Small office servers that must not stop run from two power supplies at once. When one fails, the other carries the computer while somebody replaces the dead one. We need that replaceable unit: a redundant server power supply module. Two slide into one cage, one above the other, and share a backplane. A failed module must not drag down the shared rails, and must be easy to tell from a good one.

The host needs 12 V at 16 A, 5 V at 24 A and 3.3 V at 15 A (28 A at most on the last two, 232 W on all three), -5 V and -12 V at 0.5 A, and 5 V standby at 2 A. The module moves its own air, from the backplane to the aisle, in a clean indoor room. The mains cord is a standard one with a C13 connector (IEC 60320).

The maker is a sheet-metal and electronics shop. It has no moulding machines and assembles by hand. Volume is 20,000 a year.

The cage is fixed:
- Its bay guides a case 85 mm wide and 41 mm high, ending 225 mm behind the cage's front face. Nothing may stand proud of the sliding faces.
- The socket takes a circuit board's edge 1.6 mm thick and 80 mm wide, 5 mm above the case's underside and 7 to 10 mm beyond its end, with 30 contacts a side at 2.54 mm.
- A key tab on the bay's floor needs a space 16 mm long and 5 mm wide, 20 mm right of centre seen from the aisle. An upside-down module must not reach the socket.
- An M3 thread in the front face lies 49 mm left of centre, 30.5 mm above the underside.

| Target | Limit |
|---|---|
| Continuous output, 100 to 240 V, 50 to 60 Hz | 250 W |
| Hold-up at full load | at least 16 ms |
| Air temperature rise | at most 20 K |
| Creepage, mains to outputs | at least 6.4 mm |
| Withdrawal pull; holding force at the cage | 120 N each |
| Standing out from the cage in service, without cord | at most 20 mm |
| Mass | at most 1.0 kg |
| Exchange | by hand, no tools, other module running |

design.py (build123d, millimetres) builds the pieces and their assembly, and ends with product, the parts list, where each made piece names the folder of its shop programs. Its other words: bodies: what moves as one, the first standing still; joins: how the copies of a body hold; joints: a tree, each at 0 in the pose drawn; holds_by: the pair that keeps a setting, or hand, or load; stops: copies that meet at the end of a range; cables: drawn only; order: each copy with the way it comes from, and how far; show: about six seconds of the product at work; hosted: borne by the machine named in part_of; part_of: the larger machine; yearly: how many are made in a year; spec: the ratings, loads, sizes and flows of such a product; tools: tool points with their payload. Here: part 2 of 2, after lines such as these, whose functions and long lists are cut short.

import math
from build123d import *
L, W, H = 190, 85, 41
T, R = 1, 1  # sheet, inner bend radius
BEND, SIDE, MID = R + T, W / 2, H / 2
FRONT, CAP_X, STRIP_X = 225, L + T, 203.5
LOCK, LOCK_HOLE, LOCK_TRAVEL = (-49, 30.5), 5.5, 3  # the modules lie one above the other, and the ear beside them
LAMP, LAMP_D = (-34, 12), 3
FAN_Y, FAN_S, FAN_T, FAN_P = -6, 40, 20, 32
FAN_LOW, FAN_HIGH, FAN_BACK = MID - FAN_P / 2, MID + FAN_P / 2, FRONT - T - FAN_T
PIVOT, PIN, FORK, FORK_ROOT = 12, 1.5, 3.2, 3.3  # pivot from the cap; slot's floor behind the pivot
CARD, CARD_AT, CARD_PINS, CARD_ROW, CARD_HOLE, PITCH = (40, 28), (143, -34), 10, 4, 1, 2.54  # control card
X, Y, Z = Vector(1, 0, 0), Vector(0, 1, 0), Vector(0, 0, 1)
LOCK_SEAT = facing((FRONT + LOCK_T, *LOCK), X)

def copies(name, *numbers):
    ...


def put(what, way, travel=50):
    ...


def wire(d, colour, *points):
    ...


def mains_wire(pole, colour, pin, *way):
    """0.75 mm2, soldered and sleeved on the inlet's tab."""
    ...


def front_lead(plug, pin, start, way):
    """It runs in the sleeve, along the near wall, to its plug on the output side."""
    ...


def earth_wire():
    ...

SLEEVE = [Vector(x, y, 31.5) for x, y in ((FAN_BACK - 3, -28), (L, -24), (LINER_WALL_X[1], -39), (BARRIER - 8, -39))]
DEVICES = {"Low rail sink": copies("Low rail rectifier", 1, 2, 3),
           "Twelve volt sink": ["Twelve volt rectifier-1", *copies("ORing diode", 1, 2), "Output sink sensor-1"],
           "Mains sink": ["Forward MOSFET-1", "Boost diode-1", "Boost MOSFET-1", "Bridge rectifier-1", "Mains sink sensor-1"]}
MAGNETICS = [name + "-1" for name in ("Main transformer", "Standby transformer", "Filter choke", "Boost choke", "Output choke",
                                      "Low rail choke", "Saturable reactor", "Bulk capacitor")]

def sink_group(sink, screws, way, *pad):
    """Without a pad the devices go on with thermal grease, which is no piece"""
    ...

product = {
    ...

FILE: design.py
    "cables": [  # the mains, fan and lamp leads end in plugs, whose housings are left out
        mains_wire("live", "brown", 0, ((L, 19, 30), -X)),
        mains_wire("neutral", "blue", 1, ((L + T, 20, 13), -X), ((L - 3, 22, 24), Z)),
        earth_wire(),
        wire(3.8, "black", *[(at, -X) for at in SLEEVE]),  # sleeve, wall 0.45: reinforced insulation past the mains parts
        *[front_lead("fan", pin, (FRONT - T - 1.5, FAN_Y - FAN_S / 2, MID + 1.3 * pin), -Y) for pin in (0, 1, 2)],
        *[front_lead("lamp", pin, (FRONT - T - 5, LAMP[0], LAMP[1] + PITCH * (pin - 0.5)), -X) for pin in (0, 1)],
    ],
    "order": [
        {"put": ["Base-1"]},
        put(copies("Standoff", 1, 2, 3, 4, 5), -Z, 10),
        put(copies("Clinch nut", 1, 2, 3, 4), -X, 10),
        put("Earth stud-1", -X, 15),
        put("Liner-1", Z),
        sink_group("Low rail sink", (1, 2, 3), -Y),
        sink_group("Twelve volt sink", (4, 5, 6, 7), Y),
        sink_group("Mains sink", (8, 9, 10, 11, 12), -Y, put("Thermal pad-1", -Y)),
        {"group": "card", "steps": [{"put": ["Control card-1"]}, put("Card header-1", Y, 10)]},
        {"group": "board", "steps": [
            {"put": ["Main board-1"]},
            put(copies("Sink spacer", 1, 2), Z),
            *[put("@" + sink, Z) for sink in DEVICES],
            put(copies("Sink screw", 1, 2, 3, 4) + copies("Long sink screw", 1, 2), -Z, 15),
            put(MAGNETICS, Z),
            put("@card", Z)]},
        put("@board", Z),
        put("Rear grille-1", Z),
        put(copies("Board screw", 1, 2, 3, 4, 5), Z),
        {"group": "bulkhead", "steps": [{"put": ["Bulkhead-1"]}, put("Window edging-1", X, 10)]},
        put("@bulkhead", X, 20),
        put(copies("Bulkhead screw", 1, 2, 3, 4), X, 20),
        {"group": "cap", "steps": [
            {"put": ["Front cap-1"]},
            put("Lock bracket-1", X, 10),
            put(["Lock retainer-1", "Thumb screw-1"], X, 15),
            put("Mains inlet-1", X, 30),
            put("Status LED-1", -X),
            put(["Fan frame-1", "Fan rotor-1"], -X),
            put(copies("Fan screw", 3, 4), X, 30),
            put(copies("Fan nut", 1, 2), -X, 20),
            {"group": "pull", "steps": [
                {"put": ["Handle-1"]}, put(copies("Handle post", 1, 2), -X, 15), put("Pivot pin-1", -Y, 10), put("Pivot pin-2", Y, 10)]},
            put("@pull", X, 15),
            put(copies("Fan screw", 1, 2), -X)]},
        # The cap lies aside on its earth lead; its other leads are plugged in through the window once it is on
        *[put(part, X, 15) for part in ("Toothed washer-1", "Earth nut-1", "Earth lug-1", "Toothed washer-2", "Earth nut-2")],
        put("@cap", X),
        put(copies("Case screw", 4, 5), Z, 10),
        put(copies("Case screw", 6, 7), -Z, 10),
        {"group": "cover", "steps": [{"put": ["Cover-1"]}, put("Clinch nut-5", -Y, 10)]},
        put("@cover", Z),
        put(copies("Cover screw", 1, 2, 3, 4), Z, 10),
        put("Case screw-1", -Y, 10),
        put(copies("Case screw", 2, 3), Y, 10),
    ],
    "show": [
        {"move": {"handle": 110}, "seconds": 1},
        {"move": {"handle": 0}, "seconds": 0.8},
        {"move": {"lock": LOCK_TRAVEL / 0.5 * 360}, "seconds": 1.4},
        {"light": True, "seconds": 0.4},
        {"move": {"fan": 2880}, "seconds": 2.6, "steady": True},
    ],
    "spec": {
        "volts": 230, "watts": 250, "grams": 850,  # it takes any mains from 100 to 240 V
        "mates": [["Mains inlet-1", "C14"], ["Front cap-1", "fan 40 seat"]],  # the bay and the card edge are the maker's own
        "swap": {"pull": X, "grip": "Handle-1", "release": "lock", "tools": False, "undo": ["Thumb screw-1"]},
        "air": {"in": -X, "watts": 75, "rise": 18},
        # The hand pulls on the grip of the swung-out handle, in line with the pivot where the load stands
        "loads": [{"on": "Handle-1", "newtons": 134, "way": X, "at": [FRONT + PIVOT, FAN_Y, FAN_HIGH]},
                  {"on": "Lock bracket-1", "newtons": 134, "way": -X, "at": LOCK_SEAT.position}],
    },
}
